Subject: Spraying drones for the district stations

Dear colleagues,

Our regional plant protection service is about to tender for a battery-powered crop-spraying quadcopter. The district stations will lend it to growers who have fields too wet or too steep for a tractor. We expect to call off 300 a year.

It must carry 30 litres of spray liquid and deliver at least 12 litres a minute. With the tank full it should be able to hover for six minutes and still have a fifth of its charge left. Full thrust should be at least one and a half times the full weight, since our valleys are gusty. It has to hold its height over the crop and notice obstacles ahead and behind.

Ready to fly with its battery, but without liquid, it may weigh 45 kg at most, so that two people can lift it. Folded, it must fit a space 1,350 mm long, 900 mm wide and 750 mm high in our pickups. One person should be able to fold it without tools.

The battery is the one we already stock: 14 cells, 53.2 V (60.9 V full), 30 Ah, 10.2 kg. Its body is 98 x 220 mm in plan and 263 mm high without the handle, and its plug points down from an overhanging head. It is changed at every landing, often in a hurry.

The drone works from 0 to 40 °C in its own spray mist and is rinsed every evening, so we ask for IP65. The stations do their own repairs: an arm, a motor or a pump must come off with ordinary keys and spanners, and each must be offered as a spare.

Bids are ranked on price. We aim at 9,000 euros each without the battery.

Kind regards,
Head of Equipment

**Design reasoning**

**What a full tank asks of the rotors**

I take 40 kg for the dry aircraft and 30 kg of liquid. That is 70 kg, or 687 N, so each of four rotors lifts 172 N in hover. Full throttle should give about 320 N, and a gust on top makes 400 N, which I use for arms and frame. For landing I take twice the full weight on two feet, 687 N each.

The service asks for four rotors. Four cannot survive a lost motor, as six could, but they save two motors, controllers and arms, which helps the price. That hazard stays open: the service must say whether it wants a parachute.

Hover time sets the rotor. Blades reaching 470 mm from bolts 34 mm off the axis make a 1,008 mm rotor. I estimate 7.5 N m at 2,900 rpm, so four rotors take 9.1 kW at the shafts and about 210 A from the pack. Four fifths of 30 Ah then last 6.9 minutes. At equal thrust, power rises as diameter falls: an 800 mm rotor would draw 265 A and last 5.4 minutes, which fails.

The motor is a bought outrunner winding and magnet ring in our own base and bell, driving directly. It gives 0.095 N m per ampere: 8.4 N m rated at 88 A and 14 N m at its 150 A peak. Hover sits under the rating, and full throttle needs the peak. Level flight asks an estimated 8.0 N m, 5% under the rating, so the windings' heat at 40 °C has to be measured. Two 6001 bearings carry the shaft.

**Tank, battery and frame**

The battery could stand on the tank, but the tank's top is at 634 mm and the pack would reach 897 mm. So it stands behind the tank and drops in from above. With the liquid 20 mm ahead of the middle and the battery 183 mm behind it, the two together balance 32 mm behind. The rotors' centre is 19 mm behind, so they nearly match.

A moulded carbon shell would be light, but its tools and hand work don't suit the price. I use a ladder: two sawn aluminium box rails, 20 x 50 x 2 mm, bonded and screwed onto spigots of two milled 6061 bulkheads, with a flat bar across. A front rotor stands 610 mm ahead of the middle, so 400 N bends each rail with 244 N m. Over 3,140 mm³ that is about 78 MPa, against some 240 MPa yield.

The tank is rotationally moulded HDPE with a 3 mm wall, because a blow mould is dear for 300 a year. Neck, outlet and bosses are spin-welded on. It rests on four rubber pads between moulded lugs.

**Folding metre-wide rotors into a pickup**

The arms are 705 mm long from hinge to rotor. They fold in along the tank, about 126 degrees in front and 128 behind. If both tubes on a side lay at one height, they would need about 50 mm more width each side and pass 900 mm. I lean the hinge axes 11 degrees instead, so that the front arm rises as it folds and the rear arm drops. Midway along the body the axes then lie about 71 mm apart in height and the 45 mm tubes pass with some 25 mm between them. Acetal clips on the rails hold them.

Each arm is a bought carbon tube, 45 x 41 mm. At the mouth of the arm head 400 N makes 236 N m, which over 2,780 mm³ is 85 MPa, low for wrapped carbon. An aluminium tube of that size would add about 0.9 kg over the four arms.

At the hinge the moment is 282 N m. Taken as a couple by the fork's two ears, 62 mm apart, it is 4.5 kN on each, or 57 MPa of bearing pressure on a 10 mm pivot in 8 mm of 7075. The fork is milled, and four M6 12.9 screws hold it to the bulkhead.

The leaning axis has a price: thrust tries to fold the front arms. The latch needs 400 N x sin 11° x 705 / 70 = 0.77 kN. A plain over-centre latch would lose its pull with a few tenths of wear. Mine pulls through a pack of disc springs rated at 1.15 kN, which I expect to keep 0.86 kN after 0.3 mm of wear. A sprung pin bars the stud in its groove, so a slack or open handle still holds the arm.

**Blades for 2,400 a year**

Hand-laid carbon blades would suit a few aircraft, but at this number and price I mould them. Nylon softens when warm and wet, so I choose PPS-GF40. At 4,050 rpm a 0.19 kg blade with its centre about 0.193 m out pulls 6.6 kN. Beside the bronze eye about 300 mm² carries it at 22 MPa on average, with a higher peak at the eye. The root is 13 mm thick, which one shot would fill with voids, so a core is moulded first and the blade over it. The blades swing on bushes that take the shear, and disc springs hold them where they are put.

**Liquid and legs**

One 8 L/min pump is too little, so two plug into the tank's outlet and feed a spinning disc under each rear motor. Check valves stop the drip. In a 6 mm hose 8 L/min runs at 4.7 m/s, and in the 4 mm bore of the nozzle's barb at 10.6 m/s, so the flow at the discs must be measured.

Two bent 22 mm tubes are the skids, with rubber feet 640 mm apart along each, which reach about 330 mm from the middle. The two front arms carry some 7.3 kg m backward as they fold. With the battery out, at about 30 kg, the weight then lies 275 mm behind the middle, and feet 420 mm apart would let the aircraft tip onto its tail. As it is, it stands whichever arms are folded, on slopes of up to about 7 degrees. The length costs 0.27 kg. A foot's 687 N bends the leg at its socket's mouth with about 84 N m, or 125 MPa over 673 mm³. Crossbars carry radars that look ahead, astern and down.

**Current and spray**

Two 16 x 4 mm copper bars take the current to a power board in the tail, which shares it among the motor controllers. A nose board makes 12 V and 5 V from two feeds, and either feed alone keeps the flight controller alive. Moulded ASA trays and covers close both bays on 2 mm foam squeezed to 1.4 mm. Leads and hoses run inside the arms. A fold draws about 71 mm of them, which a loose coil in the tube gives.

**Building and repairing it**

The frame is bonded on a flat table, then gets its legs. Arms are built aside, hung on their pivots and latched. Electrics, battery guides and covers follow, then the tank with its pumps, the rotors, and last the battery. The tank lifts out once one plug and two hoses are off. The power leads end on screw terminals under the controller, so an arm is pulled off them; its thin leads are unplugged in the tail and come out with it.

**Against the brief**

- 30 litres: the tank is shaped for it; to be tested by filling.
- 12 L/min: the pumps are rated at 16 together; to be tested at the discs.
- Six minutes with a fifth left: 6.9 estimated; to be tested.
- Thrust: 4 x 320 / 687 = 1.86 times the weight, estimated; to be tested.
- Height hold and obstacles: three radars; to be tested.
- 45 kg: about 40 kg estimated; to be weighed.
- Folded space: met, at about 1,190 x 820 x 680 mm of the 1,350 x 900 x 750 allowed, over lamps, blades and filler cap, once the rear blades are turned back alongside their arms.
- Folding by one person without tools: no tool is needed, if the order below is kept; the hand forces at latches and clips are to be tested.
- Stocked battery: its outline fits, with 4 mm of room before and behind its body and 0.5 mm at each side. Its grooves, catch pocket, contacts, tolerances and 550 A at full throttle are my assumptions, which the service must confirm. It drops in until a catch snaps, and lifts out once a knob is drawn; the change is to be timed.
- 0 to 40 °C and IP65: missed by the motors as to dust; the rest is to be tested. The motors are open, and are the likeliest trouble: with their vents they can't be dust-tight, as IP65 asks. The service must say whether coated windings will do; if not, the motors must be closed and their cooling worked out again. Their windings are bought with a thin coat of resin that leaves the slots open to the cooling air. The bearings' own lips would not stand the jet alone, so a collar under the bell's roof hangs round the upper bearing's seat, and the saddle closes in the lower one.
- Repairs with keys and spanners: met for arm, motor and pump. The junction box on the tank is potted, so a pump wired straight into it could not be changed alone; each pump's lead therefore ends in a sealed M12 plug on the pump. All three have yet to be listed as spares in the bid. The tube is bonded into its head, so a broken tube costs an arm, and a bent rail costs a frame.
- 9,000 euros: not costed. Four rotors, sawn rails, moulded blades, the rotationally moulded tank and hand-folded arms serve it.

Some weak spots remain. The rear arms must fold first and open last, and nothing enforces it: an interlock between each side's two arms has to be worked out. No switch tells the pilot that an arm is locked, which is a miss: each latch must get one that bars the motors' start until it is shut, but never stops them in flight. Its place beside the handle, and a way for its lead past the clip that grips the folded tube, have to be worked out. The motor branches have no fuses of their own, only the battery's, which is a miss too: each needs one that bears full throttle, about 140 A for seconds, yet blows before its lead burns. Its rating, and room for four on the full power board, have to be worked out. I estimate blade flutter at about 5,200 rpm, and that margin is untested: a rotor must prove it, warm and wet, behind a guard before the first flight.

I haven't drawn the interlocks, the latch switches and the motor fuses into the model that follows. Its release for series waits for all three, for the service's answers and for every test named above.

design.py (build123d, millimetres) builds the pieces and their assembly, and ends with product, the parts list, where each made piece names the folder of its shop programs. Its other words: bodies: what moves as one, the first standing still; joins: how the copies of a body hold; joints: a tree, each at 0 in the pose drawn; stops: copies that meet at the end of a range; cables: drawn only; order: each copy with the way it comes from, and how far; show: about six seconds of the product at work; limbs: a latch, tab or flap that bends as part of its piece; carries: the load of its use; yearly: how many are made in a year; spec: the ratings, loads, sizes and flows of such a product; drives: what moves each axis; tools: tool points with their payload; balances: it walks, flies, swims or balances. Part 1 of 5:

FILE: design.py
"""Crop-spraying quadcopter. The nose is -x, the aircraft's right side +y.
Bulkheads, covers, trays and tank share the airframe's datum: on the floor, under its middle."""

import math
from functools import cache

from build123d import *


FRONT, REAR = -1, 1
LEFT, RIGHT = -1, 1
ARMS = [(FRONT, RIGHT), (REAR, RIGHT), (REAR, LEFT), (FRONT, LEFT)]  # clockwise from the nose
ARM_NAMES = ["front right", "rear right", "rear left", "front left"]
SPIN = [-1, 1, -1, 1]  # 1 is counter-clockwise from above
ROTOR_POSE = [-96, 94, 84, 85]

# Frame
FRAME_LOW, FRAME_TOP = 434, 497
RAIL_W, RAIL_H, RAIL_WALL = 20, 50, 2
RAIL_OUT = 178
RAIL_IN, RAIL_Y = RAIL_OUT - RAIL_W, RAIL_OUT - RAIL_W / 2
RAIL_TOP, RAIL_Z = FRAME_LOW + RAIL_H, FRAME_LOW + RAIL_H / 2
RAIL_END = {FRONT: -142, REAR: 165}
SPIGOT_L, SPIGOT_PLAY, SPIGOT_SCREWS = 32, 0.15, (8, 24)  # epoxy fills the play, so that the joint cannot work loose
RAIL_CABLE_X, RAIL_CABLE_Z, RAIL_CABLE_D = (-95, 95), 465.5, 25
BEAM_FACE = {FRONT: -276, REAR: 286}
BEAM_BACK = {FRONT: -194, REAR: 236}
BEAM_SIDE, BEAM_WALL, BEAM_FLOOR, BEAM_CORNER = 130, 4, 4, 18
HORN_WALL, HORN_PAD, POCKET_R = 22, 2.5, 8.5
CORNER_R, EDGE_BREAK = 0.5, 0.3  # on the bulkheads' upright corners, and round their top and underside
MID_X, MID_T, MID_H = 124, 12, 40
MID_Z = RAIL_TOP - MID_H / 2
MID_HOLES, MID_HOLE_D = (-130, -96, -64, -32, 0, 32, 64, 96, 130), 25
FLOOR_GLAND = {FRONT: (-264, 0), REAR: (258, 0)}
TRUNK_GLAND, TRUNK_HOLE, NOSE_VENT = (-62, 466), 20, (62, 466)  # y and z in the front bulkhead's back wall
NOSE_WAY, NOSE_WAY_Z = 100, 474
WING_END, WING_DRAIN, DRAIN_D = 264, (250, 88), 5  # the pockets ahead of the tail's seal
TAIL_PORT_D, TAIL_PORT_Z = 14, 486  # for the signal leads between the socket's bay and the tail
GUIDE_HEEL = 196  # a battery guide's inner wall and ribs stand on the rear bulkhead from here back
GUIDE_LEDGE = [(GUIDE_HEEL, 135), (GUIDE_HEEL, 111), (218, 111), (BEAM_BACK[REAR], 93)]

# Arms and hinges, in the hinge's frame: x along the open arm, y toward the fold, z along the pivot
ROOT_X, ROOT_Y, ROOT_Z = {FRONT: -186, REAR: 209}, 172, 466
SWEEP = {FRONT: 37, REAR: 38.5}
DIHEDRAL = {FRONT: 2.6, REAR: 0.7}
HINGE_ROLL = {FRONT: 11, REAR: -11}  # the front arms fold over the rear ones
ARM_L = 705
TUBE_D, TUBE_WALL, TUBE_START, TUBE_PAST = 45, 2, 28, 46
PIVOT_Y, PIVOT_D, LUG_R = 32, 10, 9.5
HEAD_H, HEAD_BLOCK, HEAD_L, HEAD_CHAMFER = 52, 48, 115, 7
HEAD_POCKET_X, HEAD_POCKET, HEAD_POCKET_FLOOR = 27, (28, 26), 27
HEAD_BOLT_X, HEAD_BOLT_Y = 39, 13
CABLE_BORE, HEAD_BORE = 25, 32
SPACER_T, FORK_BASE, EAR_T = 1, 14, 8
EAR_FOOT, EAR_RAMP = 9, -18
FORK_GAP = HEAD_H + 2 * SPACER_T + 0.1
FORK_H = FORK_GAP + 2 * EAR_T
FORK_BOLTS = [(y, z) for y in (-15, 15) for z in (-19, 19)]
FORK_COUNTERBORE, FORK_SEAT = 11, 6.5
LATCH_X, LATCH_Y, LATCH_L, PIN_D = -5, -38, 75, 8
LONG_PIN, SHORT_PIN, STUD_AF, LATCH_SLOT, HANDLE_SLOT = 23, 20, 7, 8.4, 10.6
STUD_SWING, HANDLE_SWING = 15, 90
CAM_R, CAM_THROW, CAM_PAST, SEAT_R = 8.5, 2.2, 8, 14
CAM = (-CAM_THROW * math.cos(math.radians(CAM_PAST)), -CAM_THROW * math.sin(math.radians(CAM_PAST)))
STUD_CORNER = STUD_AF / math.sqrt(3)
SEAT_T, SEAT_LIP, SEAT_SCREW_Y = 3.4, 0.6, -30
PACK_D, PACK_BORE, PACK_L, PACK_NESTS, PACK_TRAVEL = 10, 4.2, 15.2, 8, 0.8  # disc springs: 1.15 kN when shut, 0.86 after 0.3 of wear; full thrust asks 0.77
PACK_SEAT = 0.8  # a washer on the short pin's flat carries the pack all round
SAFETY_X, SAFETY_Y, SAFETY_RIB = 45, -44.6, -52  # a sprung pin under each latch bars the stud's groove
SAFETY_THREAD, SAFETY_PITCH, SAFETY_NOSE, SAFETY_KNOB = 8, 1, 5.8, 18
SAFETY_PIN, SAFETY_COLLAR, SAFETY_TRAVEL = 4, 5.4, 6  # its tip stands 1.8 past the middle of the stud
CLIP_X = {FRONT: MID_X, REAR: -78}  # on the rail, for the arm of that end
CLIP_W, CLIP_WALL, CLIP_BASE, CLIP_OUT, CLIP_RISE, CLIP_PITCH = 28, 4, 5, 45, 50, 26
CLIP_SEAT, CLIP_WRAP, CLIP_OPEN = TUBE_D / 2 + 0.2, 32, 8  # the jaw must spring 5 mm aside, at 1.2% strain, to let the tube out
SLEEVE_D, SLEEVE_WALL, SLEEVE_L, CLIP_WASHER_T = 7, 1, RAIL_W - RAIL_WALL, 0.8

# Pods: origin on the tube's axis under the rotor, x outward
MOUNT_L, MOUNT_W, MOUNT_H, MOUNT_GAP = 90, 68, 27, 1
MOUNT_SCREWS = [(x, y) for x in (-32, 32) for y in (-28, 28)]
CAP_FLANGE = 9
MOTOR_PCD, MOTOR_SEAT, MOTOR_COUNTERBORE, MOUNT_BORE = 40, 23.5, 8.5, 20
PILOT_D, PILOT_L = 32, 1.5  # centres the motor on its saddle
DOWEL_X, DOWEL_D, DOWEL_L = 24, 4, 8  # clocks the saddle on its tube within 0.2 degrees
PHASE_PITCH, PHASE_Z, LEAD_D = 12, 25.3, 5.5  # the three 8 AWG tails
PHASE_WAY, PHASE_FLOOR, PHASE_ROOF, PHASE_WINDOW, PHASE_END = 32, 15, 28.2, -44, -32  # the base's flange holds them down, 3 under the bell's rim
BASE_D, BASE_T, BASE_HUB, BASE_TOP = 104, 3, 52, 56
BASE_VENT_PCD, BASE_VENT_D, BASE_VENTS = 78, 14, 8
BEARING_BORE, BEARING_D, BEARING_W = 12, 28, 8  # 6001-2RS
BEARING_Z = (29, BASE_TOP - BEARING_W)
STATOR_D, STATOR_Z, STATOR_H, STATOR_TEETH, COIL_END = 96, 32.5, 22, 36, 2
MAGNET_D, MAGNET_H, MAGNET_POLES = 106, 24, 42
BELL_D, BELL_LOW, BELL_RIM, BELL_TOP, BELL_CROWN, BELL_VENTS = 110, 31.5, 60, 65, 48, 12
BELL_VENT_R, BELL_VENT_W, BELL_VENT_ARC = 49.5, 4, 18
BELL_SEAM_Z, BELL_SEAM_W, BELL_SEAM_D = 56.5, 1.5, 108.6
SHAFT_HEAD_D, SHAFT_HEAD_T = 18, 2.5
HUB_SCREWS = [(x, y) for x in (-8, 8) for y in (-18, 18)]
HUB_R, HUB_T, HUB_FLANGE, HUB_POST = 13.5, 10, 4, 25
STRAP_T, STRAP_RECESS, STRAP_RECESS_W = 7.5, 1.5, 13
BLADE_BOLT, ROOT_R, ROOT_T = 34, 20, 13
ROOT_FLAT, ROOT_RIM = 14, 9  # radius of the washers' seat, and the thickness that the root falls to at its rim
EYE_D, EYE_GROOVE_D, EYE_GROOVE_W = 15, 14, 2  # the bronze eye in the root
BUSH_D, BUSH_BORE, BUSH_PLAY, BUSH_SPIGOT = 12, 6.5, 0.04, 2.5  # the bush stands in hub and strap and takes all the shear; its bolt only clamps
WASHER_D, WASHER_T, SHIM_T = 26, 1, 1  # a plastic washer on each side of the root, and a steel one under the springs
DISC_GAP = 2.2  # two disc springs, 3.2 free and 1.4 solid, clamp the root with 510 N; the stack's tolerance of 0.4 leaves 380 to 560 N
BLADE_STACK, BLADE_LIFT = ROOT_T + 2 * WASHER_T + SHIM_T + DISC_GAP, WASHER_T + ROOT_T / 2
BLADE_Z = BELL_TOP + HUB_T + BLADE_LIFT
BLADE_SWING = 96.5
# from the bolt: station, leading edge, trailing edge, pitch angle, thickness, and how far the section is still the neck's oval
BLADE_NECK = (2, ROOT_R, -ROOT_R, 0, ROOT_T - 1, 1)
BLADE_ROWS = [(20, 19, -20, 3, 12, 1), (40, 19, -25, 11, 11.2, 0.5), (62, 21, -36, 17, 10, 0.1), (90, 24, -46, 19, 9.2, 0), (130, 25, -45, 17, 8.6, 0),
              (185, 25, -40, 14.5, 7.6, 0), (255, 23, -35, 12, 6.4, 0), (330, 20, -29, 10.5, 5, 0), (408, 16, -21, 9, 3.4, 0), (470, 11, -13, 8, 2.2, 0)]
BLADE_EDGE, BLADE_CHORD = 0.8, [(t, 1) for t in (0, 0.04, 0.14, 0.32, 0.55, 0.78, 0.93, 1)]  # places along the chord, and the share of the thickness there
CORE_CHORD, CORE_END = [(0.08, 0.22), (0.14, 0.36), (0.22, 0.41), (0.32, 0.42), (0.45, 0.4), (0.6, 0.34)], 340
CORE_R, CORE_T, CORE_PIPS, CORE_PIP_D = 17, 4.4, [(130, 9), (300, 10)], 3
GATE_W, CORE_STUB = 2.2, 0.8
ESC_FROM, ESC_TO, ESC_W, ESC_TOP, ESC_STRAP_X = -178, -68, 56, 49, -140
ESC_SCREWS = [(x, y) for x in (-12, 12) for y in (-31, 31)]
ESC_PORT_X = -110
LID_FROM, LID_Z, LID_WALL, LID_SEAT, LID_SCREW = -99, 28.5, 3, 36, (-84, 23)  # over the controller's phase terminals
PHASE_POST_X, PHASE_POST_Z, PHASE_YS = -91, 31, (-PHASE_PITCH, 0, PHASE_PITCH)
FEED_POST_X, FEED_POST_Y, FEED_POST_Z = -120, 5.5, 35  # the battery terminals, in a well over the tube's port
LUG_T, LUG_D, LUG_L = 1.2, 7.4, 11  # tongue and barrel of a tube lug
LENS_D, LENS_L, LENS_WALL, LENS_FACETS = 46, 22, 2, 16
LENS_ROOT_R, LENS_SHELF_R, LENS_CROWN_R = 0.8, 0.5, 3  # the tube's mouth and the lamp's rim are chamfered to clear the first two
ATOMISER_SCREWS = [(x, y) for x in (-26, 26) for y in (-15, 15)]
ATOMISER_L, DISC_D = 13, 48
HOSE_D, HOSE_BORE, HOSE_SOCKET = 8, 6, 13  # polyurethane hose 8 x 6, and the depth of its push-in sockets
BARB_X, BARB_L = -5.5, 10

# Landing gear
SKID_D, SKID_WALL, SKID_BEND = 22, 2.5, 44
SKID_X, SKID_Y, FOOT_D, FOOT_L, FOOT_X = 3, 235, 44, 42, 320
LEG_Y, LEG_X, KNEE_X, KNEE_Z, HEEL_X = 115, 246, 283, 149, 500  # the heel is where the straights would meet; its bend ends the skid at 398
ARCH_FOOT, ARCH_X, ARCH_Z = 165, 97, 75
SOCKET_D, SOCKET_L, SOCKET_W, SOCKET_PITCH, SOCKET_FLOOR, SOCKET_BOLT = 29, 62, 56, 42, 12, 50
SOCKET_SEAT = 10
BAR_Z, BAR_D, BAR_WALL = 200, 14, 1.5
TEE_L, TEE_WALL, TEE_PINCH, TEE_REACH = 44, 3.5, 15.5, 33
RADAR_W, RADAR_H, RADAR_T, RADAR_UP = 76, 66, 18, 14
RADAR_SCREWS = [(a, b) for a in (-26, 26) for b in (-26, 26)]
BRACKET_T, BRACKET_W, BRACKET_UP, BRACKET_DOWN, BRACKET_IN = 2, 116, 48, 32, 74
BAR_CLAMP_Y, BAR_CLAMP_PITCH, BAR_CLAMP_L = 48, 24, 18

# Covers
WALL, DRAFT = 2.4, 3
INSIDE_R, RIB_R, WELL_R = WALL / 2, WALL / 4, {FRONT: 1.5, REAR: 0.5}  # in the corners between walls, and at the roots of ribs, bosses and screw wells
SHUT_LEAN = 4  # of the edges and holes at which a mould's halves shut on each other
GASKET_T, GASKET_W, RIM_GAP = 2, 4, 1.4  # the foam is squeezed by 30%
RIM_Z, TRAY_Z = FRAME_TOP + RIM_GAP, FRAME_LOW - WALL
NOSE_PLAN = [(-354, 76), (-316, 134), (-276, 134), (-248, 166), (-205, 166), (-167, 154), (-194, 96)]
TAIL_PLAN = [(355, 98), (339, 134), (300, 162), (222, 162), (222, 118), (236, 107), (236, 57), (283, 57)]
NOSE_LEDGE, NOSE_SHOULDER, TAIL_LEDGE, TAIL_TOP = 508, 518, 507, 526
HOOD_ARC = [(-356, 516), (-290, 538), (-190, 543)]
MAST, MAST_D, MAST_TOP, MAST_FOOT = (-232, 116), 24, 535, 46
WING_HOLE, WING_HOLE_D = {FRONT: (-244, 157), REAR: (290, 153)}, 3.5
NOTCH_BEVEL, CHIN_R = 520, 14
TRAY_PLAN = {FRONT: [(-354, 76), (-316, 134)], REAR: [(355, 98), (340.8, 130)]}
CHIN = {FRONT: ((-354, 478), (-327, TRAY_Z)), REAR: ((355, 462), (346, TRAY_Z))}
CHEEK_SIDE, CHEEK_LOW = [(-280, FRAME_TOP), (-280, 458), (-266, 436), (-226, 436), (-220, FRAME_TOP)], 132.4
TONGUE_L, TONGUE_W, TONGUE_SCREWS = 26, 164, (-70, -25, 25, 70)
COVER_POST = {FRONT: (-312, 114), REAR: (329, 113)}  # screws into the tray
COVER_BOLT = {FRONT: (-200, 116), REAR: (280, 119)}  # screws into the bulkhead
CAMERA_W, CAMERA_H, CAMERA_Z = 68, 22, 457
CAMERA_SCREW = (-312, 41)

# Electronics
VOLTS, FULL_VOLTS, MOTOR_AMPS = 53.2, 60.9, 75  # the most that one controller draws for minutes on end
BOARD_T, LAMP_T = 2, 1.6
NOSE_BOARD, NOSE_BOARD_AT, NOSE_BOARD_HOLES = (52, 170), (-231, 0, 446), (42, 160)
POWER_BOARD, POWER_BOARD_AT, POWER_BOARD_HOLES = (52, 208), (316, 0, 443), (42, 198)
BOARD_RESTS = [(6, 0), (1, -48), (1, 48), (1, -76), (1, 76)]  # posts under the power board, beside its plugs
NOSE_PORTS = {"trunk": (14, -62), "controller": (0, 57), "radar": (-6, 0), "camera": (-19, -12), "radio": (-20.5, -34), "receiver": (-20.5, 31)}  # sockets
BULLET_X, BULLET_PITCH, LATCHED_X = -9, 16, 19.5  # two rows, with 15 of finger room before the bullets and between them and the latches
MOTOR_PORT_Y, SIGNAL_PORT_Y, NOZZLE_PORT_Y, TRUNK_PORT_Y = {FRONT: 42, REAR: 74}, {FRONT: 39, REAR: 53}, 68, 85
POWER_PORTS = {"plus": (8, -22), "minus": (8, 22), "radar": (-14, -6), "battery": (-14, 6), "trunk": (LATCHED_X, -TRUNK_PORT_Y), "tank": (LATCHED_X, TRUNK_PORT_Y),
               **{f"{name} {what}": (x, side * y) for name, (end, side) in zip(ARM_NAMES, ARMS)
                  for what, x, y in (("plus", BULLET_X, MOTOR_PORT_Y[end]), ("minus", BULLET_X, MOTOR_PORT_Y[end] + BULLET_PITCH), ("signal", LATCHED_X, SIGNAL_PORT_Y[end]))},
               **{f"{name} nozzle": (LATCHED_X, side * NOZZLE_PORT_Y) for name, (end, side) in zip(ARM_NAMES, ARMS) if end == REAR}}
TERMINAL_W, TERMINAL_H, TERMINAL_HOLE = 13, 13.5, 8.5
BUS_W, BUS_T, BUS_FROM, BUS_PORT_D = 16, 4, 254, 20
BUS_Z = POWER_BOARD_AT[2] + BOARD_T + TERMINAL_H
RADIO_AT, ANTENNA_L, STRIP_Z = (-299, 76), 20, 488
DECK_POST, DECK_T, DAMPER_H, DAMPER_PITCH = 28, 2, 8, (36, 76)
DECK_Z = NOSE_BOARD_AT[2] + BOARD_T + DECK_POST

# Tank: corners of its bodies, which are rounded by TANK_R all over
TANK_R, TANK_WALL = 10, 3
TANK_BODIES = [
    [(-181, 78, 510), (-100, 168, 510), (82, 168, 510), (120, 130, 510), (-181, 78, 562), (-163, 98, 598), (-109, 158, 598), (-100, 168, 586),
     (82, 168, 586), (120, 130, 586), (-122, 95, 624), (-90, 130, 624), (66, 130, 624), (100, 96, 624)],
    [*((x, 166, z) for x in (-50, 24) for z in (498, 512)), (-66, 166, 510), (40, 166, 510), (-62, 140, 492), (38, 140, 492), (-62, 140, 510), (50, 140, 510)],
    [(x, y, z) for x, y in ((-150, 98), (-128, 121), (-62, 140), (50, 140), (104, 94)) for z in (418, 530)] + [(-120, 90, 380), (40, 90, 380)],
    [(-150, 98, 502), (-128, 121, 502), (-62, 140, 502), (50, 140, 502), (104, 94, 502), (-158, 101, 510), (-133, 128, 510), (-63, 148, 510), (53, 148, 510), (112, 98, 510)],
    [(-146, 104, 440), (-124, 128, 440), (46, 128, 440), (60, 110, 440), (-139, 95, 203), (-120, 117, 203), (20, 117, 203), (32, 100, 203)],
    [*((x, y, z) for x in (-26, 14) for y, z in ((140, 444), (148, 500))), *((x, y, z) for x in (-56, 44) for y, z in ((128, 430), (138, 500)))],  # wedges that stand 2 off the rails
    [(-182, 6, 444), (-182, 6, 486), (-181, 44, 510), (-146, 80, 510), (-146, 36, 408), (106, 25, 510), (106, 25, 440), (96, 36, 418)],  # and 2 off bulkhead and mid member
    [(-124, 78, 208), (-20, 60, 145), (38, 60, 145), (38, 78, 255), (-124, 78, 255), (-100, 84, 204), (20, 84, 204)]]
TANK_SEAT, TANK_BACK = 500, 48
GUTTER_R, GUTTER_Z = 22, 649
TICK_Z, TICK_L, TICK_H = (520, 535, 550, 565, 580), 22, 0.7  # the level scale
FILLER, FILLER_TILT, COLLAR_D, COLLAR_DRAFT = (-15, -112, 643), 10, 115, 18
NECK_D, NECK_BORE, NECK_SEAT, NECK_THREAD, NECK_PITCH = 106, 88, -5, 12, 4
CAP_D, CAP_SKIRT, CAP_TOP, CAP_LUGS, CAP_RIBS, CAP_SEAL = 116, 14, 3.5, 4, 24, 3
CAP_BEAD_D, CAP_TAB = 80, 4
NECK_HOLE, NECK_RECESS, NECK_LEDGE, OUTLET_HOLE = 92, 92.4, 2.2, 18
NECK_CHAMFER = 2.6  # leaves a land 4.2 wide for the gasket
PAD_X, PAD_L, PAD_W = (-86, 60), 38, 18
OUTLET_Z, OUTLET_D, OUTLET_L, OUTLET_BORE = 161, 30, 57, 14  # its whole weld face lies on the sump's flat
BOSSES, BOSS_D, BOSS_L = [(y, z) for y in (-48, 48) for z in (200, 236)], 18, 9
PLATE_T, PLATE_W, PLATE_LOW, PLATE_TOP, PLATE_IN = 3, 184, 116, 266, 58
PUMP_X, PUMP_D, PUMP_MOTOR_D, PUMP_L = 85, 48, 36, 96
PUMP_OUT, PUMP_NECK, PORT_D = 28, 35, 14
PUMP_PLUG_Y, PUMP_PLUG_UP, PUMP_PLUG_D = 100, 20, 17  # the socket for a pump's lead, on top of its motor
PUMP_SCREWS = [(y, z) for y in (56, 82) for z in (-22, 22)]
METER_Z, METER_W, METER_H, METER_L, METER_SCREWS = 240, 78, 30, 44, [(-10, 20), (10, 20)]
VALVE_L = 32
JUNCTION, JUNCTION_Z, JUNCTION_SCREWS, TANK_PLUG_L = (16, 60, 24), 204, (-10, 10), 26
GAUGE_X, GAUGE_H, GAUGE_SCREWS = 18, 11, (-11, 11)
GEL_D, GEL_T = 28, 6  # carries the gauge's sound into the tank's floor, which squeezes it by 1, give or take 0.7

# Battery
BATTERY_X, BATTERY_T, BATTERY_W, BATTERY_LOW, BATTERY_NECK, BATTERY_TOP = 183, 98, 220, 272, 515, 535
BATTERY_CHAMFER, GROOVE_MOUTH, GROOVE_FLARE = 5, 16, 24
CATCH_Y, CATCH_Z, CATCH_BOLT, CATCH_BITE, CATCH_TRAVEL = 60, 422, 10, 5.5, 8
CATCH_FROM, CATCH_TO, CATCH_W, CATCH_FLANGE, CATCH_PITCH = 236, 256, 18, 4, 29
PLUG_X, PLUG_L, PLUG_W, PLUG_T = 260, 44, 110, 6
PLUG_BAY, PLUG_GASKET_W = (36, 83), 91
PLUG_SCREWS = [(x, y) for x in (-15, 15) for y in (-50, 50)]
GUIDE_FROM, GUIDE_TO, GUIDE_IN, GUIDE_LOW = 134, 221, 110.5, 445
GUIDE_TOE, GUIDE_FOOT, GUIDE_RIBS = 122, 116.5, (200, 209, 218)  # the toe stands on the mid member, and the foot with 70 mm2 on the rear bulkhead
BUFFER_L, BUFFER_W, BUFFER_T, BUFFER_Y = 60, 6.5, 8, 114.7  # 70 Shore A: a fall of 30 mm squeezes the two by 2 mm, with 2 kN, which is 9 MPa on a foot
PLUG_SEAL, PLUG_SEAL_T, SEAL_WINDOWS = (38, 65), 6, ((28, 8), (10, 21))  # foam round the contacts, which the battery's weight squeezes by a quarter
LIMITER_D = 8  # steel sleeves take the screws' squeeze
SEAL_X, SEAL_T, SEAL_IN, SEAL_OUT, SEAL_TOP, SEAL_SQUEEZE = 272, 8, 79, 112.5, 515.3, 1.2
SEAL_HOLES = [(86, 501.5, 5.5), (93, 501.5, 5.5), (99.3, 501.5, 4), (86, 508.5, 5.5), (93, 508.5, 5.5), (99.3, 508.5, 4), (106, 501.5, 6), (105, 508.5, 4)]  # y, z, cable
SEAL_SLIT = 0.4
HARNESS_OUT = 34  # under the battery guides the leads lie so much further out

PITCH = {3: 0.5, 4: 0.7, 5: 0.8, 6: 1, 8: 1.25, 12: 1.5, 16: 2}
CLEAR = {3: 3.4, 4: 4.5, 5: 5.5, 6: 6.6, 8: 8.5}
LEAD_IN = 0.5
INSIDE, OUTSIDE = -1, 1
UP, DOWN = (Align.CENTER, Align.CENTER, Align.MIN), (Align.CENTER, Align.CENTER, Align.MAX)
HERE, OVER = Location(), Rot(180, 0, 0)


def sin(angle):
    return math.sin(math.radians(angle))


def cos(angle):
    return math.cos(math.radians(angle))


def tan(angle):
    return math.tan(math.radians(angle))


def mirrored(half):
    """The whole outline, or set of corners, from its right half."""
    return [*half, *((p[0], -p[1], *p[2:]) for p in reversed(half))]


def facing(at, way):
    return Plane(at, z_dir=way).location


def outline(points, plane=Plane.XY, inset=0.0, radius=0.0):
    """A face through these corners, set in and rounded."""
    with BuildSketch() as sketch:
        with BuildLine():
            Polyline(*points, close=True)
        make_face()
        if inset:
            offset(amount=-inset, kind=Kind.INTERSECTION)
        if radius:
            fillet(sketch.vertices(), radius)
    face = sketch.sketch.face()
    return plane * (face if face.normal_at().Z > 0 else -face)


def turned(points):
    """Adds the half section (r, z), revolved about z."""
    revolve(outline(points, Plane.XZ), Axis.Z)


def box(x0, x1, y0, y1, z0, z1, mode=Mode.ADD):
    with Locations(((x0 + x1) / 2, (y0 + y1) / 2, (z0 + z1) / 2)):
        Box(abs(x1 - x0), abs(y1 - y0), abs(z1 - z0), mode=mode)


def drill(places, d, depth):
    """Holes down the -z of each place."""
    with Locations(*places):
        Cylinder(d / 2, depth, align=DOWN, mode=Mode.SUBTRACT)


def lead_in(places, d, size=LEAD_IN):
    """Chamfers the mouths of the holes down the -z of each place."""
    with Locations(*places):
        Cone(d / 2 - size, d / 2 + size, 2 * size, align=DOWN, mode=Mode.SUBTRACT)


def tap(places, d, depth):
    """Blind threads down the -z of each place, with the tap drill's run-out and point."""
    core, floor = (d - PITCH[d]) / 2, depth + 3 * PITCH[d]
    with BuildPart() as hole:
        turned([(0, 1), (d / 2, 1), (d / 2, -depth), (core, -depth), (core, -floor), (0, -floor - core / tan(70))])
    with Locations(*places):
        add(hole.part, mode=Mode.SUBTRACT)


def round_corners(part, axis, points, radius):
    """Fillets the edges along that axis which pass through these points."""
    edges = part.edges().filter_by(axis)
    fillet([e for e in edges if any(e.distance_to(p) < 0.05 for p in points)], radius)


def corners_of(shape, kind, least=40):
    """Its INSIDE or OUTSIDE edges at which the faces turn by so many degrees or more."""
    seen, found = {}, []
    for face in shape.faces():
        for edge in face.edges():
            normal = face.normal_at(edge @ 0.5)
            other = seen.setdefault(edge, normal)
            if other.get_angle(normal) >= least and kind * normal.cross(other).dot(edge % 0.5) > 0:
                found.append(edge)
    return found


def add_blended(part, shape, radius):
    """Adds ribs or bosses, and rounds their roots."""
    add(shape)
    roots = part.edges(Select.NEW)
    fillet([edge for edge in corners_of(part.part, INSIDE) if edge in roots], radius)


# ---------------------------------------------------------------- the skeleton

@cache
def pod_axes(end, side):
    """Along the arm, level across it toward the fold, and up."""
    along = Vector(end * sin(SWEEP[end]) * cos(DIHEDRAL[end]), side * cos(SWEEP[end]) * cos(DIHEDRAL[end]), sin(DIHEDRAL[end]))
    across = Vector(-end * cos(SWEEP[end]), side * sin(SWEEP[end]), 0)
    return along, across, along.cross(across) * end * side


@cache
def hinge(end, side):
    along, across, up = pod_axes(end, side)
    fold = across * cos(HINGE_ROLL[end]) + up * sin(HINGE_ROLL[end])
    return Plane((ROOT_X[end], side * ROOT_Y, ROOT_Z), along, along.cross(fold)).location


@cache
def pod(end, side, out=ARM_L):
    along, _, up = pod_axes(end, side)
    return Plane(hinge(end, side).position + along * out, along, up).location


def upright(end, side, x, y):
    """The place (x, y) of a hinge, with its z upward."""
    return hinge(end, side) * Pos(x, y, 0) * Rot(0 if end * side > 0 else 180, 0, 0)


def folded(end, side, angle):
    """The arm's head, folded by that angle."""
    return hinge(end, side) * Pos(0, PIVOT_Y, 0) * Rot(0, 0, angle) * Pos(0, -PIVOT_Y, 0)


def clip_seat(end, angle):
    """Where the folded right arm passes its clip, and its direction."""
    arm = Plane(folded(end, RIGHT, angle))
    return arm.origin + arm.x_dir * (Vector(CLIP_X[end], arm.origin.Y, MID_Z) - arm.origin).dot(arm.x_dir), arm.x_dir


FOLD = {end: min((a / 20 for a in range(2500, 2600)), key=lambda a: abs(clip_seat(end, a)[0].Y - RAIL_OUT - CLIP_OUT)) for end in (FRONT, REAR)}


def clip_place(end, side):
    """On the rail's outer face: x toward the folded arm, y outward."""
    seat, way = clip_seat(end, FOLD[end])
    toward = Vector(-way.Z, 0, way.X).normalized()
    origin = Vector(seat.X, side * RAIL_OUT, seat.Z) - toward * CLIP_RISE
    return Plane(origin, toward, toward.cross(Vector(0, side, 0))).location


def clip_screws(end, side):
    return [clip_place(end, side) * Pos(x, CLIP_BASE, 0) * Rot(-90, 0, 0) for x in (-CLIP_PITCH / 2, CLIP_PITCH / 2)]


def leg_point(end, side, z):
    """On the axis of a leg, above its knee."""
    x = KNEE_X + (LEG_X - KNEE_X) * (z - KNEE_Z) / (FRAME_LOW - KNEE_Z)
    y = SKID_Y + (LEG_Y - SKID_Y) * (z - FOOT_D / 2) / (FRAME_LOW - FOOT_D / 2)
    return Vector(SKID_X + end * x, side * y, z)


def leg_way(end, side):
    return (leg_point(end, side, FRAME_LOW) - leg_point(end, side, KNEE_Z)).normalized()


LEG_LEAN = leg_way(REAR, RIGHT).get_angle(Vector(0, 0, 1))
SKID_LEAN = math.degrees(math.atan2(SKID_Y - LEG_Y, FRAME_LOW - FOOT_D / 2))


def socket_place(end, side):
    """Under the bulkhead, with x the way that the leg splays."""
    way = leg_way(end, side)
    return Plane(leg_point(end, side, FRAME_LOW), (-way.X, -way.Y, 0), (0, 0, 1)).location


def socket_holes(end, side):
    return [socket_place(end, side) * Pos(0, y, 0) * Rot(180, 0, 0) for y in (-SOCKET_PITCH / 2, SOCKET_PITCH / 2)]


def spigot_holes(end, z):
    return [Pos(RAIL_END[end] - end * x, side * RAIL_Y, z) * Rot(0 if z > RAIL_Z else 180, 0, 0) for side in (LEFT, RIGHT) for x in SPIGOT_SCREWS]


def fork_holes(end, side, x=-FORK_BASE):
    return [hinge(end, side) * Pos(x, y, z) * Rot(0, 90, 0) for y, z in FORK_BOLTS]


def tongue_holes(end, z=FRAME_LOW):
    return [Pos(BEAM_FACE[end] - end * TONGUE_L / 2, y, z) * Rot(180, 0, 0) for y in TONGUE_SCREWS]


def pair(at, z):
    return [Pos(at[0], side * at[1], z) for side in (LEFT, RIGHT)]


def grid(centre, pitch, z):
    return [Pos(centre[0] + a * pitch[0] / 2, centre[1] + b * pitch[1] / 2, z) for a in (-1, 1) for b in (-1, 1)]


def catch_holes(z):
    return [Pos((CATCH_FROM + CATCH_TO) / 2, CATCH_Y + side * CATCH_PITCH / 2, z) * Rot(180, 0, 0) for side in (LEFT, RIGHT)]


def rail_ways(side):
    return [facing((x, side * RAIL_IN, RAIL_CABLE_Z), (0, -side, 0)) for x in RAIL_CABLE_X]


FILLER_PLACE = Pos(FILLER) * Rot(FILLER_TILT, 0, 0)
TRUNK_PLACE, VENT_PLACE = (facing((BEAM_BACK[FRONT], *at), (1, 0, 0)) for at in (TRUNK_GLAND, NOSE_VENT))
TERMINALS = [Pos(POWER_BOARD_AT) * Pos(*POWER_PORTS[pole], BOARD_T) for pole in ("plus", "minus")]
TAIL_PORT = facing((BEAM_FACE[REAR], 0, TAIL_PORT_Z), (1, 0, 0))
BUS_PORTS = [facing((BEAM_FACE[REAR], t.position.Y, BUS_Z + BUS_T / 2), (1, 0, 0)) for t in TERMINALS]


# ---------------------------------------------------------------- frame

def horn_point(end, back, y):
    """In plan: where the line that lies so far behind the hinge's butt face crosses y."""
    return ROOT_X[end] - end * (back + (y - ROOT_Y) * cos(SWEEP[end])) / sin(SWEEP[end]), y


def horn_spot(end, back, across):
    """In plan: so far behind the butt face and across it toward the fold."""
    return ROOT_X[end] - end * (back * sin(SWEEP[end]) + across * cos(SWEEP[end])), ROOT_Y - back * cos(SWEEP[end]) + across * sin(SWEEP[end])


def bulkhead_plan(end):
    """The right half of the outline, and those of its corners that are hollow."""
    relief = FORK_BASE + HORN_PAD
    waist, pad = horn_point(end, relief, BEAM_SIDE), horn_spot(end, relief, -33)
    back = [horn_point(end, FORK_BASE + HORN_WALL, 134), (BEAM_BACK[end], 96)] if end == FRONT else GUIDE_LEDGE
    half = [(BEAM_FACE[end], BEAM_SIDE), waist, pad, horn_point(end, FORK_BASE - 2, 146), horn_point(end, FORK_BASE - 2, RAIL_OUT),
            (RAIL_END[end], RAIL_OUT), (RAIL_END[end], RAIL_IN), *back]
    return half, [waist, pad, back[0], back[-1], *back[2:-1]]


def bulkhead_pockets(end):
    """Outlines and floors of the bays inside it."""
    face, back, side = BEAM_FACE[end] - end * BEAM_WALL, BEAM_BACK[end] + end * BEAM_WALL, BEAM_SIDE - BEAM_WALL
    low, high = FRAME_LOW + BEAM_FLOOR, FRAME_LOW + BEAM_CORNER
    if end == FRONT:
        return [(mirrored([(face, side), (-218, side), (back, 92)]), high), (mirrored([(face, 94), (back - 4, 94)]), low)]
    wing = [(WING_END, 62), (WING_END, 100), (back + 18, side), (back, side), (back, 62)]
    return [(mirrored([(PLUG_X + s * PLUG_BAY[0] / 2, PLUG_BAY[1] / 2) for s in (1, -1)]), low), *(([(x, s * y) for x, y in wing], high) for s in (LEFT, RIGHT))]


@cache
def bulkhead(end):
    half, hollow = bulkhead_plan(end)
    with BuildPart() as part:
        extrude(outline(mirrored(half), Plane.XY.offset(FRAME_LOW)), FRAME_TOP - FRAME_LOW)
        round_corners(part, Axis.Z, [(x, y, RAIL_Z) for x, y in mirrored(hollow)], POCKET_R)
        round_corners(part, Axis.Z, [(x, y, RAIL_Z) for x, y in mirrored([p for p in half if p not in hollow])], CORNER_R)
        for side in (LEFT, RIGHT):
            with Locations(pod(end, side, -FORK_BASE)):  # the fork's seat, square to the arm
                Box(20, 72, 90, align=(Align.MIN, Align.CENTER, Align.CENTER), mode=Mode.SUBTRACT)
            inside = RAIL_W / 2 - RAIL_WALL - SPIGOT_PLAY
            box(RAIL_END[end], RAIL_END[end] - end * SPIGOT_L, side * RAIL_Y - inside, side * RAIL_Y + inside,
                FRAME_LOW + RAIL_WALL + SPIGOT_PLAY, RAIL_TOP - RAIL_WALL - SPIGOT_PLAY)
            chamfer(part.faces(Select.LAST).sort_by(Axis.X)[0 if end == REAR else -1].edges(), 2 * LEAD_IN)
            tap(fork_holes(end, side), 6, 14)
            drill([hinge(end, side) * Pos(-FORK_BASE + 1, 0, 0) * Rot(0, 90, 0)], CABLE_BORE, HORN_WALL + 12)
            tap(socket_holes(end, side), 5, 11)
        for points, floor in bulkhead_pockets(end):
            extrude(outline(points, Plane.XY.offset(floor), radius=POCKET_R), FRAME_TOP - floor, mode=Mode.SUBTRACT)
        for z in (FRAME_LOW + RAIL_WALL + SPIGOT_PLAY, RAIL_TOP - RAIL_WALL - SPIGOT_PLAY):
            tap(spigot_holes(end, z), 5, 11)
        tap(pair(COVER_BOLT[end], FRAME_TOP), 3, 9)
        drill([p for p in tongue_holes(end) if end == FRONT or abs(p.position.Y) < 42], 4, BEAM_FLOOR)
        drill([Pos(*FLOOR_GLAND[end], FRAME_LOW + BEAM_FLOOR)], 12, BEAM_FLOOR)
        if end == FRONT:
            drill(grid(NOSE_BOARD_AT, NOSE_BOARD_HOLES, FRAME_LOW + BEAM_FLOOR), 3, BEAM_FLOOR)
            drill([TRUNK_PLACE], TRUNK_HOLE, BEAM_WALL)
            drill([VENT_PLACE], 12, BEAM_WALL)
            box(BEAM_FACE[end], BEAM_FACE[end] + BEAM_WALL, -NOSE_WAY / 2, NOSE_WAY / 2, NOSE_WAY_Z, FRAME_TOP, Mode.SUBTRACT)  # way for the leads in the nose
        else:
            tap([p for p in tongue_holes(end) if abs(p.position.Y) > 42], 4, 8)
            tap([Pos(PLUG_X + x, y, FRAME_TOP) for x, y in PLUG_SCREWS], 4, 9)
            tap(catch_holes(FRAME_LOW), 4, 8)
            drill([TAIL_PORT], TAIL_PORT_D, 2 * BEAM_WALL + 1)
            drill(BUS_PORTS, BUS_PORT_D, 2 * BEAM_WALL + 1)
            drill(pair(WING_DRAIN, FRAME_LOW + BEAM_CORNER), DRAIN_D, BEAM_CORNER)
    return part.part


def make_front_bulkhead():
    return bulkhead(FRONT)


def make_rear_bulkhead():
    return bulkhead(REAR)


def rail_holes(side):
    """Each hole of a rail: place, diameter, depth."""
    screws = [p for end in (FRONT, REAR) for z in (FRAME_LOW, RAIL_TOP) for p in spigot_holes(end, z) if p.position.Y * side > 0]
    clips = [p * Pos(0, 0, -CLIP_BASE) for end in (FRONT, REAR) for p in clip_screws(end, side)]
    return [*((p, CLEAR[5], RAIL_WALL) for p in screws), *((p, CLEAR[4], RAIL_W) for p in clips), *((p, SLEEVE_D + 0.1, RAIL_WALL) for p in clips),
            *((p, RAIL_CABLE_D, RAIL_WALL) for p in rail_ways(side))]


def rail(side):
    with BuildPart() as part:
        with BuildSketch(Plane.YZ.offset(RAIL_END[FRONT])), Locations((side * RAIL_Y, RAIL_Z)):
            Rectangle(RAIL_W, RAIL_H)
            Rectangle(RAIL_W - 2 * RAIL_WALL, RAIL_H - 2 * RAIL_WALL, mode=Mode.SUBTRACT)
        extrude(amount=RAIL_END[REAR] - RAIL_END[FRONT])
        for place, d, depth in rail_holes(side):
            drill([place], d, depth)
    return part.part


def make_left_rail():
    return rail(LEFT)


def make_right_rail():
    return rail(RIGHT)


def mid_holes():
    return [p * Pos(0, 0, -CLIP_BASE - RAIL_W) for side in (LEFT, RIGHT) for p in clip_screws(FRONT, side)]


def make_mid_member():
    """The cross bar between tank and battery."""
    with BuildPart() as part:
        with Locations((MID_X, 0, MID_Z)):
            Box(MID_T, 2 * RAIL_IN, MID_H)
        drill([facing((MID_X + MID_T / 2, y, MID_Z), (1, 0, 0)) for y in MID_HOLES], MID_HOLE_D, MID_T)
        tap(mid_holes(), 4, 12)
    return part.part


def make_rail_sleeve():
    """Keeps a clip's screw from crushing the rail."""
    return ring(SLEEVE_D - 2 * SLEEVE_WALL, SLEEVE_D, SLEEVE_L)


def make_arm_clip():
    """A cradle on a foot; its outer jaw springs aside and hooks over the folded arm."""
    seat, tip = CLIP_SEAT, (CLIP_SEAT * cos(CLIP_WRAP), CLIP_SEAT * sin(CLIP_WRAP))
    mouth = [(-seat, 0), (0, 0), tip, (tip[0] + 8, tip[1] + 14), (tip[0] + 8, 40), (-30, 40), (-30, 8), (-seat, 3)]
    with BuildPart() as part:
        with BuildSketch():
            with Locations((CLIP_RISE, CLIP_OUT)):
                Circle(seat + CLIP_WALL)
            with Locations((2, 0)):
                Rectangle(46, CLIP_BASE, align=(Align.CENTER, Align.MIN))
            with Locations((0, CLIP_BASE)), GridLocations(7, 0, 2, 1):  # ribs between the screws
                Rectangle(2.4, 4, align=(Align.CENTER, Align.MIN))
            add(outline([(19, 0), (25, 0), (27, 3), (CLIP_RISE - 2, 11.5), (CLIP_RISE - 1, CLIP_OUT - seat - 3), (CLIP_RISE - 24, CLIP_OUT - 2), (19, 22)]))
            add(outline([(22, 3.6), (45, 14), (45.5, 18.4), (37.5, 20.9), (30.8, 25.8), (25.2, 35.5), (22.5, 21)], radius=1), mode=Mode.SUBTRACT)
            with Locations((CLIP_RISE, CLIP_OUT)):
                Circle(seat, mode=Mode.SUBTRACT)
            add(outline([(CLIP_RISE + x, CLIP_OUT + y) for x, y in mouth]), mode=Mode.SUBTRACT)
        extrude(amount=CLIP_W / 2, both=True, taper=0.6)
        drill([facing((x, CLIP_BASE, 0), (0, 1, 0)) for x in (-CLIP_PITCH / 2, CLIP_PITCH / 2)], CLEAR[4], CLIP_BASE)
    return part.part


# ---------------------------------------------------------------- hinge and latch

LUG_FACE, LUG_OUT, FORK_SIDE = 8, -48.5, 27
FORK_RECESS = PIVOT_Y - LUG_R - 0.7
WINDOW_OUT = LATCH_Y - (STUD_CORNER + (LUG_FACE - LATCH_X) * sin(STUD_SWING)) / cos(STUD_SWING)
WINDOW_IN = LATCH_Y + 5


def make_hinge_fork():
    with BuildPart() as part:
        with BuildSketch(Plane.YZ.offset(-FORK_BASE)):
            Rectangle(2 * FORK_SIDE, FORK_GAP)
            add(outline([(-FORK_SIDE - 1, FORK_GAP / 2 - 6), (-FORK_SIDE + 6, FORK_GAP / 2 + 1), (-FORK_SIDE - 1, FORK_GAP / 2 + 1)]), mode=Mode.SUBTRACT)
            add(outline([(-FORK_SIDE - 1, 6 - FORK_GAP / 2), (-FORK_SIDE + 6, -FORK_GAP / 2 - 1), (-FORK_SIDE - 1, -FORK_GAP / 2 - 1)]), mode=Mode.SUBTRACT)
        extrude(amount=FORK_BASE)
        box(-FORK_BASE, 1, FORK_RECESS, 50, -FORK_GAP / 2, FORK_GAP / 2, Mode.SUBTRACT)  # room for the head's lug
        for z in (FORK_GAP / 2, -FORK_H / 2):
            with BuildSketch(Plane.XY.offset(z)):
                with BuildLine():
                    ear = LUG_R + 1
                    Polyline((ear * cos(130), PIVOT_Y + ear * sin(130)), (-FORK_BASE, PIVOT_Y + 2), (-FORK_BASE, EAR_FOOT), (0, EAR_FOOT))
                    root = JernArc((0, EAR_FOOT), (0, 1), POCKET_R, -45)
                    Polyline(root @ 1, (ear, PIVOT_Y - 9), (ear, PIVOT_Y))
                    CenterArc((0, PIVOT_Y), ear, 0, 130)
                make_face()
            extrude(amount=EAR_T)
        for s in (-1, 1):  # ramps lead the ears' pull across to the screws
            extrude(outline([(EAR_RAMP, s * FORK_GAP / 2), (EAR_FOOT, s * FORK_GAP / 2), (EAR_FOOT, s * FORK_H / 2)], Plane.YZ), -FORK_BASE)
        lug = [(-FORK_BASE, -FORK_SIDE), (-FORK_BASE, LUG_OUT + 7), (-FORK_BASE + 7, LUG_OUT), (LUG_FACE, LUG_OUT), (LUG_FACE, -FORK_SIDE - 2), (0, -FORK_SIDE - 2), (0, -FORK_SIDE)]
        extrude(outline(lug), LONG_PIN / 2, both=True)
        with BuildSketch(Plane.YZ), Locations(((WINDOW_OUT + WINDOW_IN) / 2, 0)):
            RectangleRounded(WINDOW_IN - WINDOW_OUT, LATCH_SLOT, 2.1)
        extrude(amount=FORK_BASE, both=True, mode=Mode.SUBTRACT)
        drill([Pos(0, PIVOT_Y, FORK_H / 2)], PIVOT_D, FORK_H)
        drill([Pos(LATCH_X, LATCH_Y, FORK_H / 2)], PIN_D, FORK_H)
        lead_in([Pos(0, PIVOT_Y, FORK_H / 2), Pos(0, PIVOT_Y, -FORK_H / 2) * Rot(180, 0, 0)], PIVOT_D)
        drill([Rot(0, 90, 0)], CABLE_BORE, FORK_BASE)
        lead_in([Rot(0, 90, 0)], CABLE_BORE)
        with Locations(*(Pos(0, y, z) * Rot(0, 90, 0) for y, z in FORK_BOLTS)):
            CounterBoreHole(CLEAR[6] / 2, FORK_COUNTERBORE / 2, FORK_SEAT, FORK_BASE)
    return part.part


CAM_AT = (LATCH_X + LATCH_L + CAM[0], LATCH_Y + CAM[1])
SEAT_X = CAM_AT[0] - CAM_R
RIB_END, RIB_OUT, RIB_FILLET = SEAT_X - SEAT_T, CAM_AT[1] - 5, 8.5
STUD_GROOVE = LATCH_Y + STUD_CORNER + 0.05
SEAT_SCREW = facing((RIB_END, SEAT_SCREW_Y, 0), (1, 0, 0))
SAFETY_HOLE = Pos(SAFETY_X, SAFETY_Y, SHORT_PIN / 2)

def make_arm_head():
    side = HEAD_H / 2
    with BuildPart() as part:
        with BuildSketch(Plane.YZ):  # sleeve and latch rib
            Circle(side)
            with Locations((RIB_OUT / 2, 0)):
                Rectangle(-RIB_OUT, SHORT_PIN)
            fillet([v for v in vertices() if v.X > RIB_OUT + 1 and abs(v.Y) > 1], RIB_FILLET)
        extrude(amount=RIB_END)
        with BuildSketch(Plane.YZ):
            Circle(side)
        extrude(amount=HEAD_L)
        chamfer(part.faces().sort_by(Axis.X)[-1].edges(), LEAD_IN)
        with BuildSketch(Plane.YZ):  # the rib blends into the block
            with Locations((RIB_OUT / 2, 0)):
                Rectangle(-RIB_OUT, SHORT_PIN)
            Rectangle(HEAD_H, HEAD_H - 2 * HEAD_CHAMFER)
            fillet([v for v in vertices() if abs(v.X + side) + abs(abs(v.Y) - SHORT_PIN / 2) < 0.01], RIB_FILLET)
        extrude(amount=HEAD_BLOCK)
        with BuildSketch():  # block, with the pivot lug
            with BuildLine():
                Polyline((LUG_R * cos(70), PIVOT_Y + LUG_R * sin(70)), (HEAD_BLOCK, side), (HEAD_BLOCK, -side), (0, -side), (0, PIVOT_Y - LUG_R))
                CenterArc((0, PIVOT_Y), LUG_R, 70, 200)
            make_face()
        extrude(amount=side, both=True)
        for s in (-1, 1):
            corner = [(-side - 1, s * (side - HEAD_CHAMFER - 1)), (-side + HEAD_CHAMFER + 1, s * (side + 1)), (-side - 1, s * (side + 1))]
            extrude(outline(corner, Plane.YZ), HEAD_BLOCK, mode=Mode.SUBTRACT)
        box(-1, LUG_FACE + 1, -60, -side, -side, side, Mode.SUBTRACT)  # clears the fork's latch lug
        with BuildSketch(Plane.XZ.offset(-HEAD_POCKET_FLOOR)), Locations((HEAD_POCKET_X, 0)):  # the pocket in the pivot lug's flank
            RectangleRounded(*HEAD_POCKET, 5.2)
        extrude(amount=-PIVOT_Y, mode=Mode.SUBTRACT)
        hump = [(LUG_FACE + 1, RIB_OUT), (SAFETY_X - 6, SAFETY_RIB), (SAFETY_X + 5, SAFETY_RIB), (RIB_END, RIB_OUT - 2), (RIB_END, RIB_OUT)]
        extrude(outline(hump), SHORT_PIN / 2, both=True)
        drill([SAFETY_HOLE], SAFETY_THREAD, SHORT_PIN)  # through both cheeks, so that one head serves either side
        tap([SEAT_SCREW], 3, 8)
        box(0, RIB_END, -60, STUD_GROOVE, -LATCH_SLOT / 2, LATCH_SLOT / 2, Mode.SUBTRACT)  # the stud lies in this groove
        drill([Pos(HEAD_L, 0, 0) * Rot(0, 90, 0)], TUBE_D + 0.1, HEAD_L - TUBE_START)
        drill([Pos(TUBE_START, 0, 0) * Rot(0, 90, 0)], HEAD_BORE, TUBE_START)
        lead_in([Pos(HEAD_L, 0, 0) * Rot(0, 90, 0)], TUBE_D + 0.1)
        lead_in([Rot(0, -90, 0)], HEAD_BORE)
        drill([Pos(0, PIVOT_Y, side)], PIVOT_D, HEAD_H)
        lead_in([Pos(0, PIVOT_Y, side), Pos(0, PIVOT_Y, -side) * Rot(180, 0, 0)], PIVOT_D)
        drill([Pos(HEAD_BOLT_X, y, side) for y in (-HEAD_BOLT_Y, HEAD_BOLT_Y)], CLEAR[4], HEAD_H)
    return part.part


def make_cam_seat():
    """An acetal saddle on the end of the latch rib, keyed by the sleeve; the cam slides in its hollow."""
    high = SEAT_T + SEAT_LIP
    with BuildPart() as part:
        with BuildSketch(Plane.YZ.offset(RIB_END)):
            Rectangle(-RIB_OUT, SHORT_PIN + 0.4, align=(Align.MAX, Align.CENTER))
            Circle(HEAD_H / 2 + 0.2, mode=Mode.SUBTRACT)
            with Locations((STUD_GROOVE + 0.3, 0)):
                Rectangle(-RIB_OUT, LATCH_SLOT, align=(Align.MAX, Align.CENTER), mode=Mode.SUBTRACT)
        extrude(amount=high, taper=1)
        with Locations((SEAT_X + SEAT_R, CAM_AT[1], 0)):
            Cylinder(SEAT_R, HEAD_H, mode=Mode.SUBTRACT)
        drill([SEAT_SCREW * Pos(0, 0, high)], CLEAR[3], high)
    return part.part


PIVOT_HEAD_D, PIVOT_HEAD_T, PIVOT_AF, PIVOT_WASHER_T = 16, 3, 13, 1.6
PIVOT_SHANK, PIVOT_L = PIVOT_D - 0.04, FORK_H - 0.2


def make_pivot_bolt():
    """A sleeve bolt, closed from below by an M6 screw, which also takes up the play between the ears."""
    r, length = PIVOT_SHANK / 2, PIVOT_L
    with BuildPart() as part:
        turned([(0, PIVOT_HEAD_T), (PIVOT_HEAD_D / 2 - 0.5, PIVOT_HEAD_T), (PIVOT_HEAD_D / 2, PIVOT_HEAD_T - 0.5), (PIVOT_HEAD_D / 2, 0), (r, 0),
                (r, 0.4 - length), (r - 0.4, -length), (0, -length)])
        for s in (-1, 1):
            box(s * PIVOT_AF / 2, s * PIVOT_HEAD_D, -PIVOT_HEAD_D, PIVOT_HEAD_D, 1, PIVOT_HEAD_T, Mode.SUBTRACT)
        tap([Pos(0, 0, -length) * Rot(180, 0, 0)], 6, 14)
    return part.part


def make_hinge_spacer():
    with BuildPart() as part:
        with BuildSketch():
            Circle(LUG_R)
            Circle(PIVOT_D / 2 + 0.15, mode=Mode.SUBTRACT)
        extrude(amount=SPACER_T)
    return part.part


PIN_SHANK, PIN_FLAT, PIN_HOLE, STUD_THREAD = PIN_D - 0.05, 3, 4.2, 5
PIN_GROOVE_D, PIN_GROOVE_W = 6.4, 1.3  # O-rings keep the grease in, and their drag keeps an open handle open
PIN_GROOVES = [s * (SHORT_PIN + HANDLE_SLOT) / 4 for s in (-1, 1)]


def latch_pin(length, hole):
    r, half = PIN_SHANK / 2, length / 2
    with BuildPart() as part:
        turned([(0, half), (r - 0.5, half), (r, half - 0.5), (r, 0.5 - half), (r - 0.5, -half), (0, -half)])
        drill([Pos(PIN_D / 2, 0, 0) * Rot(0, 90, 0)], hole, PIN_D)
    return part.part


def make_long_pin():
    with BuildPart() as part:
        add(latch_pin(LONG_PIN, STUD_THREAD))
        box(STUD_SHOULDER, PIN_D, -PIN_D, PIN_D, -LATCH_SLOT / 2, LATCH_SLOT / 2, Mode.SUBTRACT)  # the stud's shoulder seats on this flat
    return part.part


def make_short_pin():
    with BuildPart() as part:
        add(latch_pin(SHORT_PIN, PIN_HOLE))
        for s in (-1, 1):  # flats for the stud's end and the disc springs
            box(s * PIN_FLAT, s * PIN_D, -PIN_D, PIN_D, -HANDLE_SLOT / 2, HANDLE_SLOT / 2, Mode.SUBTRACT)
        with Locations(*((0, 0, z - PIN_GROOVE_W / 2) for z in PIN_GROOVES)):
            add(ring(PIN_GROOVE_D, PIN_D + 1, PIN_GROOVE_W), mode=Mode.SUBTRACT)
    return part.part


STUD_SHOULDER, STUD_TIP, STUD_RELIEF, STUD_RELIEF_D, STUD_TAP = 3, 7.5, 1.3, 3.9, 15
STUD_BODY = LATCH_L - STUD_SHOULDER - PIN_FLAT - PACK_TRAVEL


def make_latch_stud():
    """Screwed home on the long pin's flat with 4 N m and threadlocker, so that the hanging handle cannot turn it.
    The shut cam lifts the short pin 0.8 off its end; the disc springs then pull, and follow tolerance, wear and cold."""
    r, neck = STUD_THREAD / 2, STUD_RELIEF_D / 2
    with BuildPart() as part:
        with BuildSketch():
            RegularPolygon(STUD_CORNER, 6)
        extrude(amount=STUD_BODY)
        turned([(0, 0), (neck, 0), (neck, -STUD_RELIEF), (r, -STUD_RELIEF), (r, 0.5 - STUD_TIP), (r - 0.5, -STUD_TIP), (0, -STUD_TIP)])
        tap([Pos(0, 0, STUD_BODY)], 4, STUD_TAP)
    return part.part


HANDLE_BELLY = -math.sqrt(HEAD_H ** 2 - HANDLE_SLOT ** 2) / 2 - LATCH_Y
HANDLE_FLOOR, HANDLE_DEEP = -PACK_D / 2 - 0.4, -10
HANDLE_STOP = STUD_CORNER + 0.02  # the slot's wall, which meets the stud when the handle is open
HANDLE_WINDOW, HANDLE_SLOT_R = (13, 35), 3.1  # where the slot opens through the handle's back, it ends in blunt edges


def make_latch_handle():
    """An eccentric cam on the short pin; shut, it stands past centre with its belly on the sleeve, and takes 3 N m, 55 N at its tip, to open."""
    with BuildPart() as part:
        with BuildSketch() as sketch:
            with Locations(CAM):
                Circle(CAM_R)
            add(outline([(CAM[0], CAM[1] + CAM_R), (22, HANDLE_BELLY), (27, HANDLE_BELLY), (42, -4), (53, -20), (49, -23), (37, -8), (22, -1),
                         (10, CAM[1] - CAM_R), (CAM[0], CAM[1] - CAM_R)]))
            fillet([v for v in sketch.vertices() if v.X > 45], 2)
            fillet([v for v in sketch.vertices() if 9 < v.X < 44 and v.Y < 0], 10)
            Circle(PIN_D / 2, mode=Mode.SUBTRACT)
        extrude(amount=SHORT_PIN / 2, both=True)
        for wall, floor in ((HANDLE_STOP, HANDLE_DEEP), (60, HANDLE_FLOOR)):
            with BuildSketch(Plane.XZ.offset(-floor)), Locations((wall - 40, 0)):
                RectangleRounded(80, HANDLE_SLOT, HANDLE_SLOT_R)
            extrude(amount=-30, mode=Mode.SUBTRACT)
        with BuildSketch(Plane.XZ.offset(-HANDLE_DEEP)), Locations((sum(HANDLE_WINDOW) / 2, 0)):
            RectangleRounded(HANDLE_WINDOW[1] - HANDLE_WINDOW[0], HANDLE_SLOT, HANDLE_SLOT_R)
        extrude(amount=HANDLE_DEEP, mode=Mode.SUBTRACT)
        lead_in([Pos(0, 0, SHORT_PIN / 2), Pos(0, 0, -SHORT_PIN / 2) * Rot(180, 0, 0)], PIN_D)
    return part.part


# ---------------------------------------------------------------- pods

def mount_section():
    """The extrusion of saddle and cap, as (y, z); its hollow is the tube."""
    return [(MOUNT_W / 2, MOUNT_GAP / 2), (MOUNT_W / 2, 15), (22, MOUNT_H), (-22, MOUNT_H), (-MOUNT_W / 2, 15), (-MOUNT_W / 2, MOUNT_GAP / 2)]


def mount_half(notches, width):
    extrude(outline(mount_section(), Plane.YZ), MOUNT_L / 2, both=True)
    with Locations(Rot(0, 90, 0)):
        Cylinder(TUBE_D / 2, MOUNT_L, mode=Mode.SUBTRACT)
    with BuildSketch(Plane.XY.offset(CAP_FLANGE)) as gaps, Locations(*((x, s * (TUBE_D / 2 + 11)) for x in notches for s in (-1, 1))):
        RectangleRounded(width, 20, 4.2)
    extrude(gaps.sketch, MOUNT_H, mode=Mode.SUBTRACT)


MOTOR_SCREWS = [(MOTOR_PCD / 2 * cos(a), MOTOR_PCD / 2 * sin(a)) for a in (45, 135, 225, 315)]


def phase_way(low, high, start=-BASE_D):
    with BuildSketch(Plane.XY.offset(low)) as way, Locations((PHASE_END, 0)):
        RectangleRounded(PHASE_END - start, PHASE_WAY, 4.2, align=(Align.MAX, Align.CENTER))
    extrude(way.sketch, high - low, mode=Mode.SUBTRACT)


def make_motor_saddle():
    with BuildPart() as part:
        mount_half((-15, 0, 15), 11)
        drill([Pos(0, 0, MOUNT_H)], MOUNT_BORE, MOUNT_H)  # room for the shaft's end screw
        drill([Pos(0, 0, MOUNT_H)], PILOT_D, PILOT_L + 0.5)
        lead_in([Pos(0, 0, MOUNT_H)], PILOT_D)
        phase_way(PHASE_FLOOR, MOUNT_H)
        drill([Pos(DOWEL_X, 0, MOUNT_H)], DOWEL_D, MOUNT_H)
        drill([Pos(x, y, MOUNT_H) for x, y in MOTOR_SCREWS], CLEAR[4], MOUNT_H)
        drill([Pos(x, y, MOTOR_SEAT) for x, y in MOTOR_SCREWS], MOTOR_COUNTERBORE, MOUNT_H)
        tap([Pos(x, y, MOUNT_GAP / 2) * Rot(180, 0, 0) for x, y in MOUNT_SCREWS], 5, 12)
    return part.part


def make_motor_cap():
    """The lower half of the tube clamp, drawn upside down; an atomiser screws onto its back."""
    with BuildPart() as part:
        mount_half((-32, -11, 11, 32), 13)
        drill([Pos(0, 0, MOUNT_H)], MOUNT_BORE, MOUNT_H)
        drill([Pos(x, y, CAP_FLANGE) for x, y in MOUNT_SCREWS], CLEAR[5], CAP_FLANGE)
        drill([Pos(x, y, MOUNT_H) for x, y in ATOMISER_SCREWS], 3, MOUNT_H)
    return part.part


def base_profile():
    """Outside of the motor base, from its top down."""
    hub = BASE_HUB / 2 - 0.02  # play for the retaining compound
    return [(hub - 0.5, BASE_TOP), (hub, BASE_TOP - 0.5), (hub, STATOR_Z), (hub + 2, STATOR_Z), (hub + 2, MOUNT_H + BASE_T), (BASE_D / 2, MOUNT_H + BASE_T), (BASE_D / 2, MOUNT_H)]


BASE_BORE, BASE_LOW = BEARING_D - 3, MOUNT_H - PILOT_L
BASE_VENT_AT = [(-BASE_VENT_PCD / 2 * cos(360 * k / BASE_VENTS), BASE_VENT_PCD / 2 * sin(360 * k / BASE_VENTS)) for k in range(1, BASE_VENTS)]  # the tails take one place
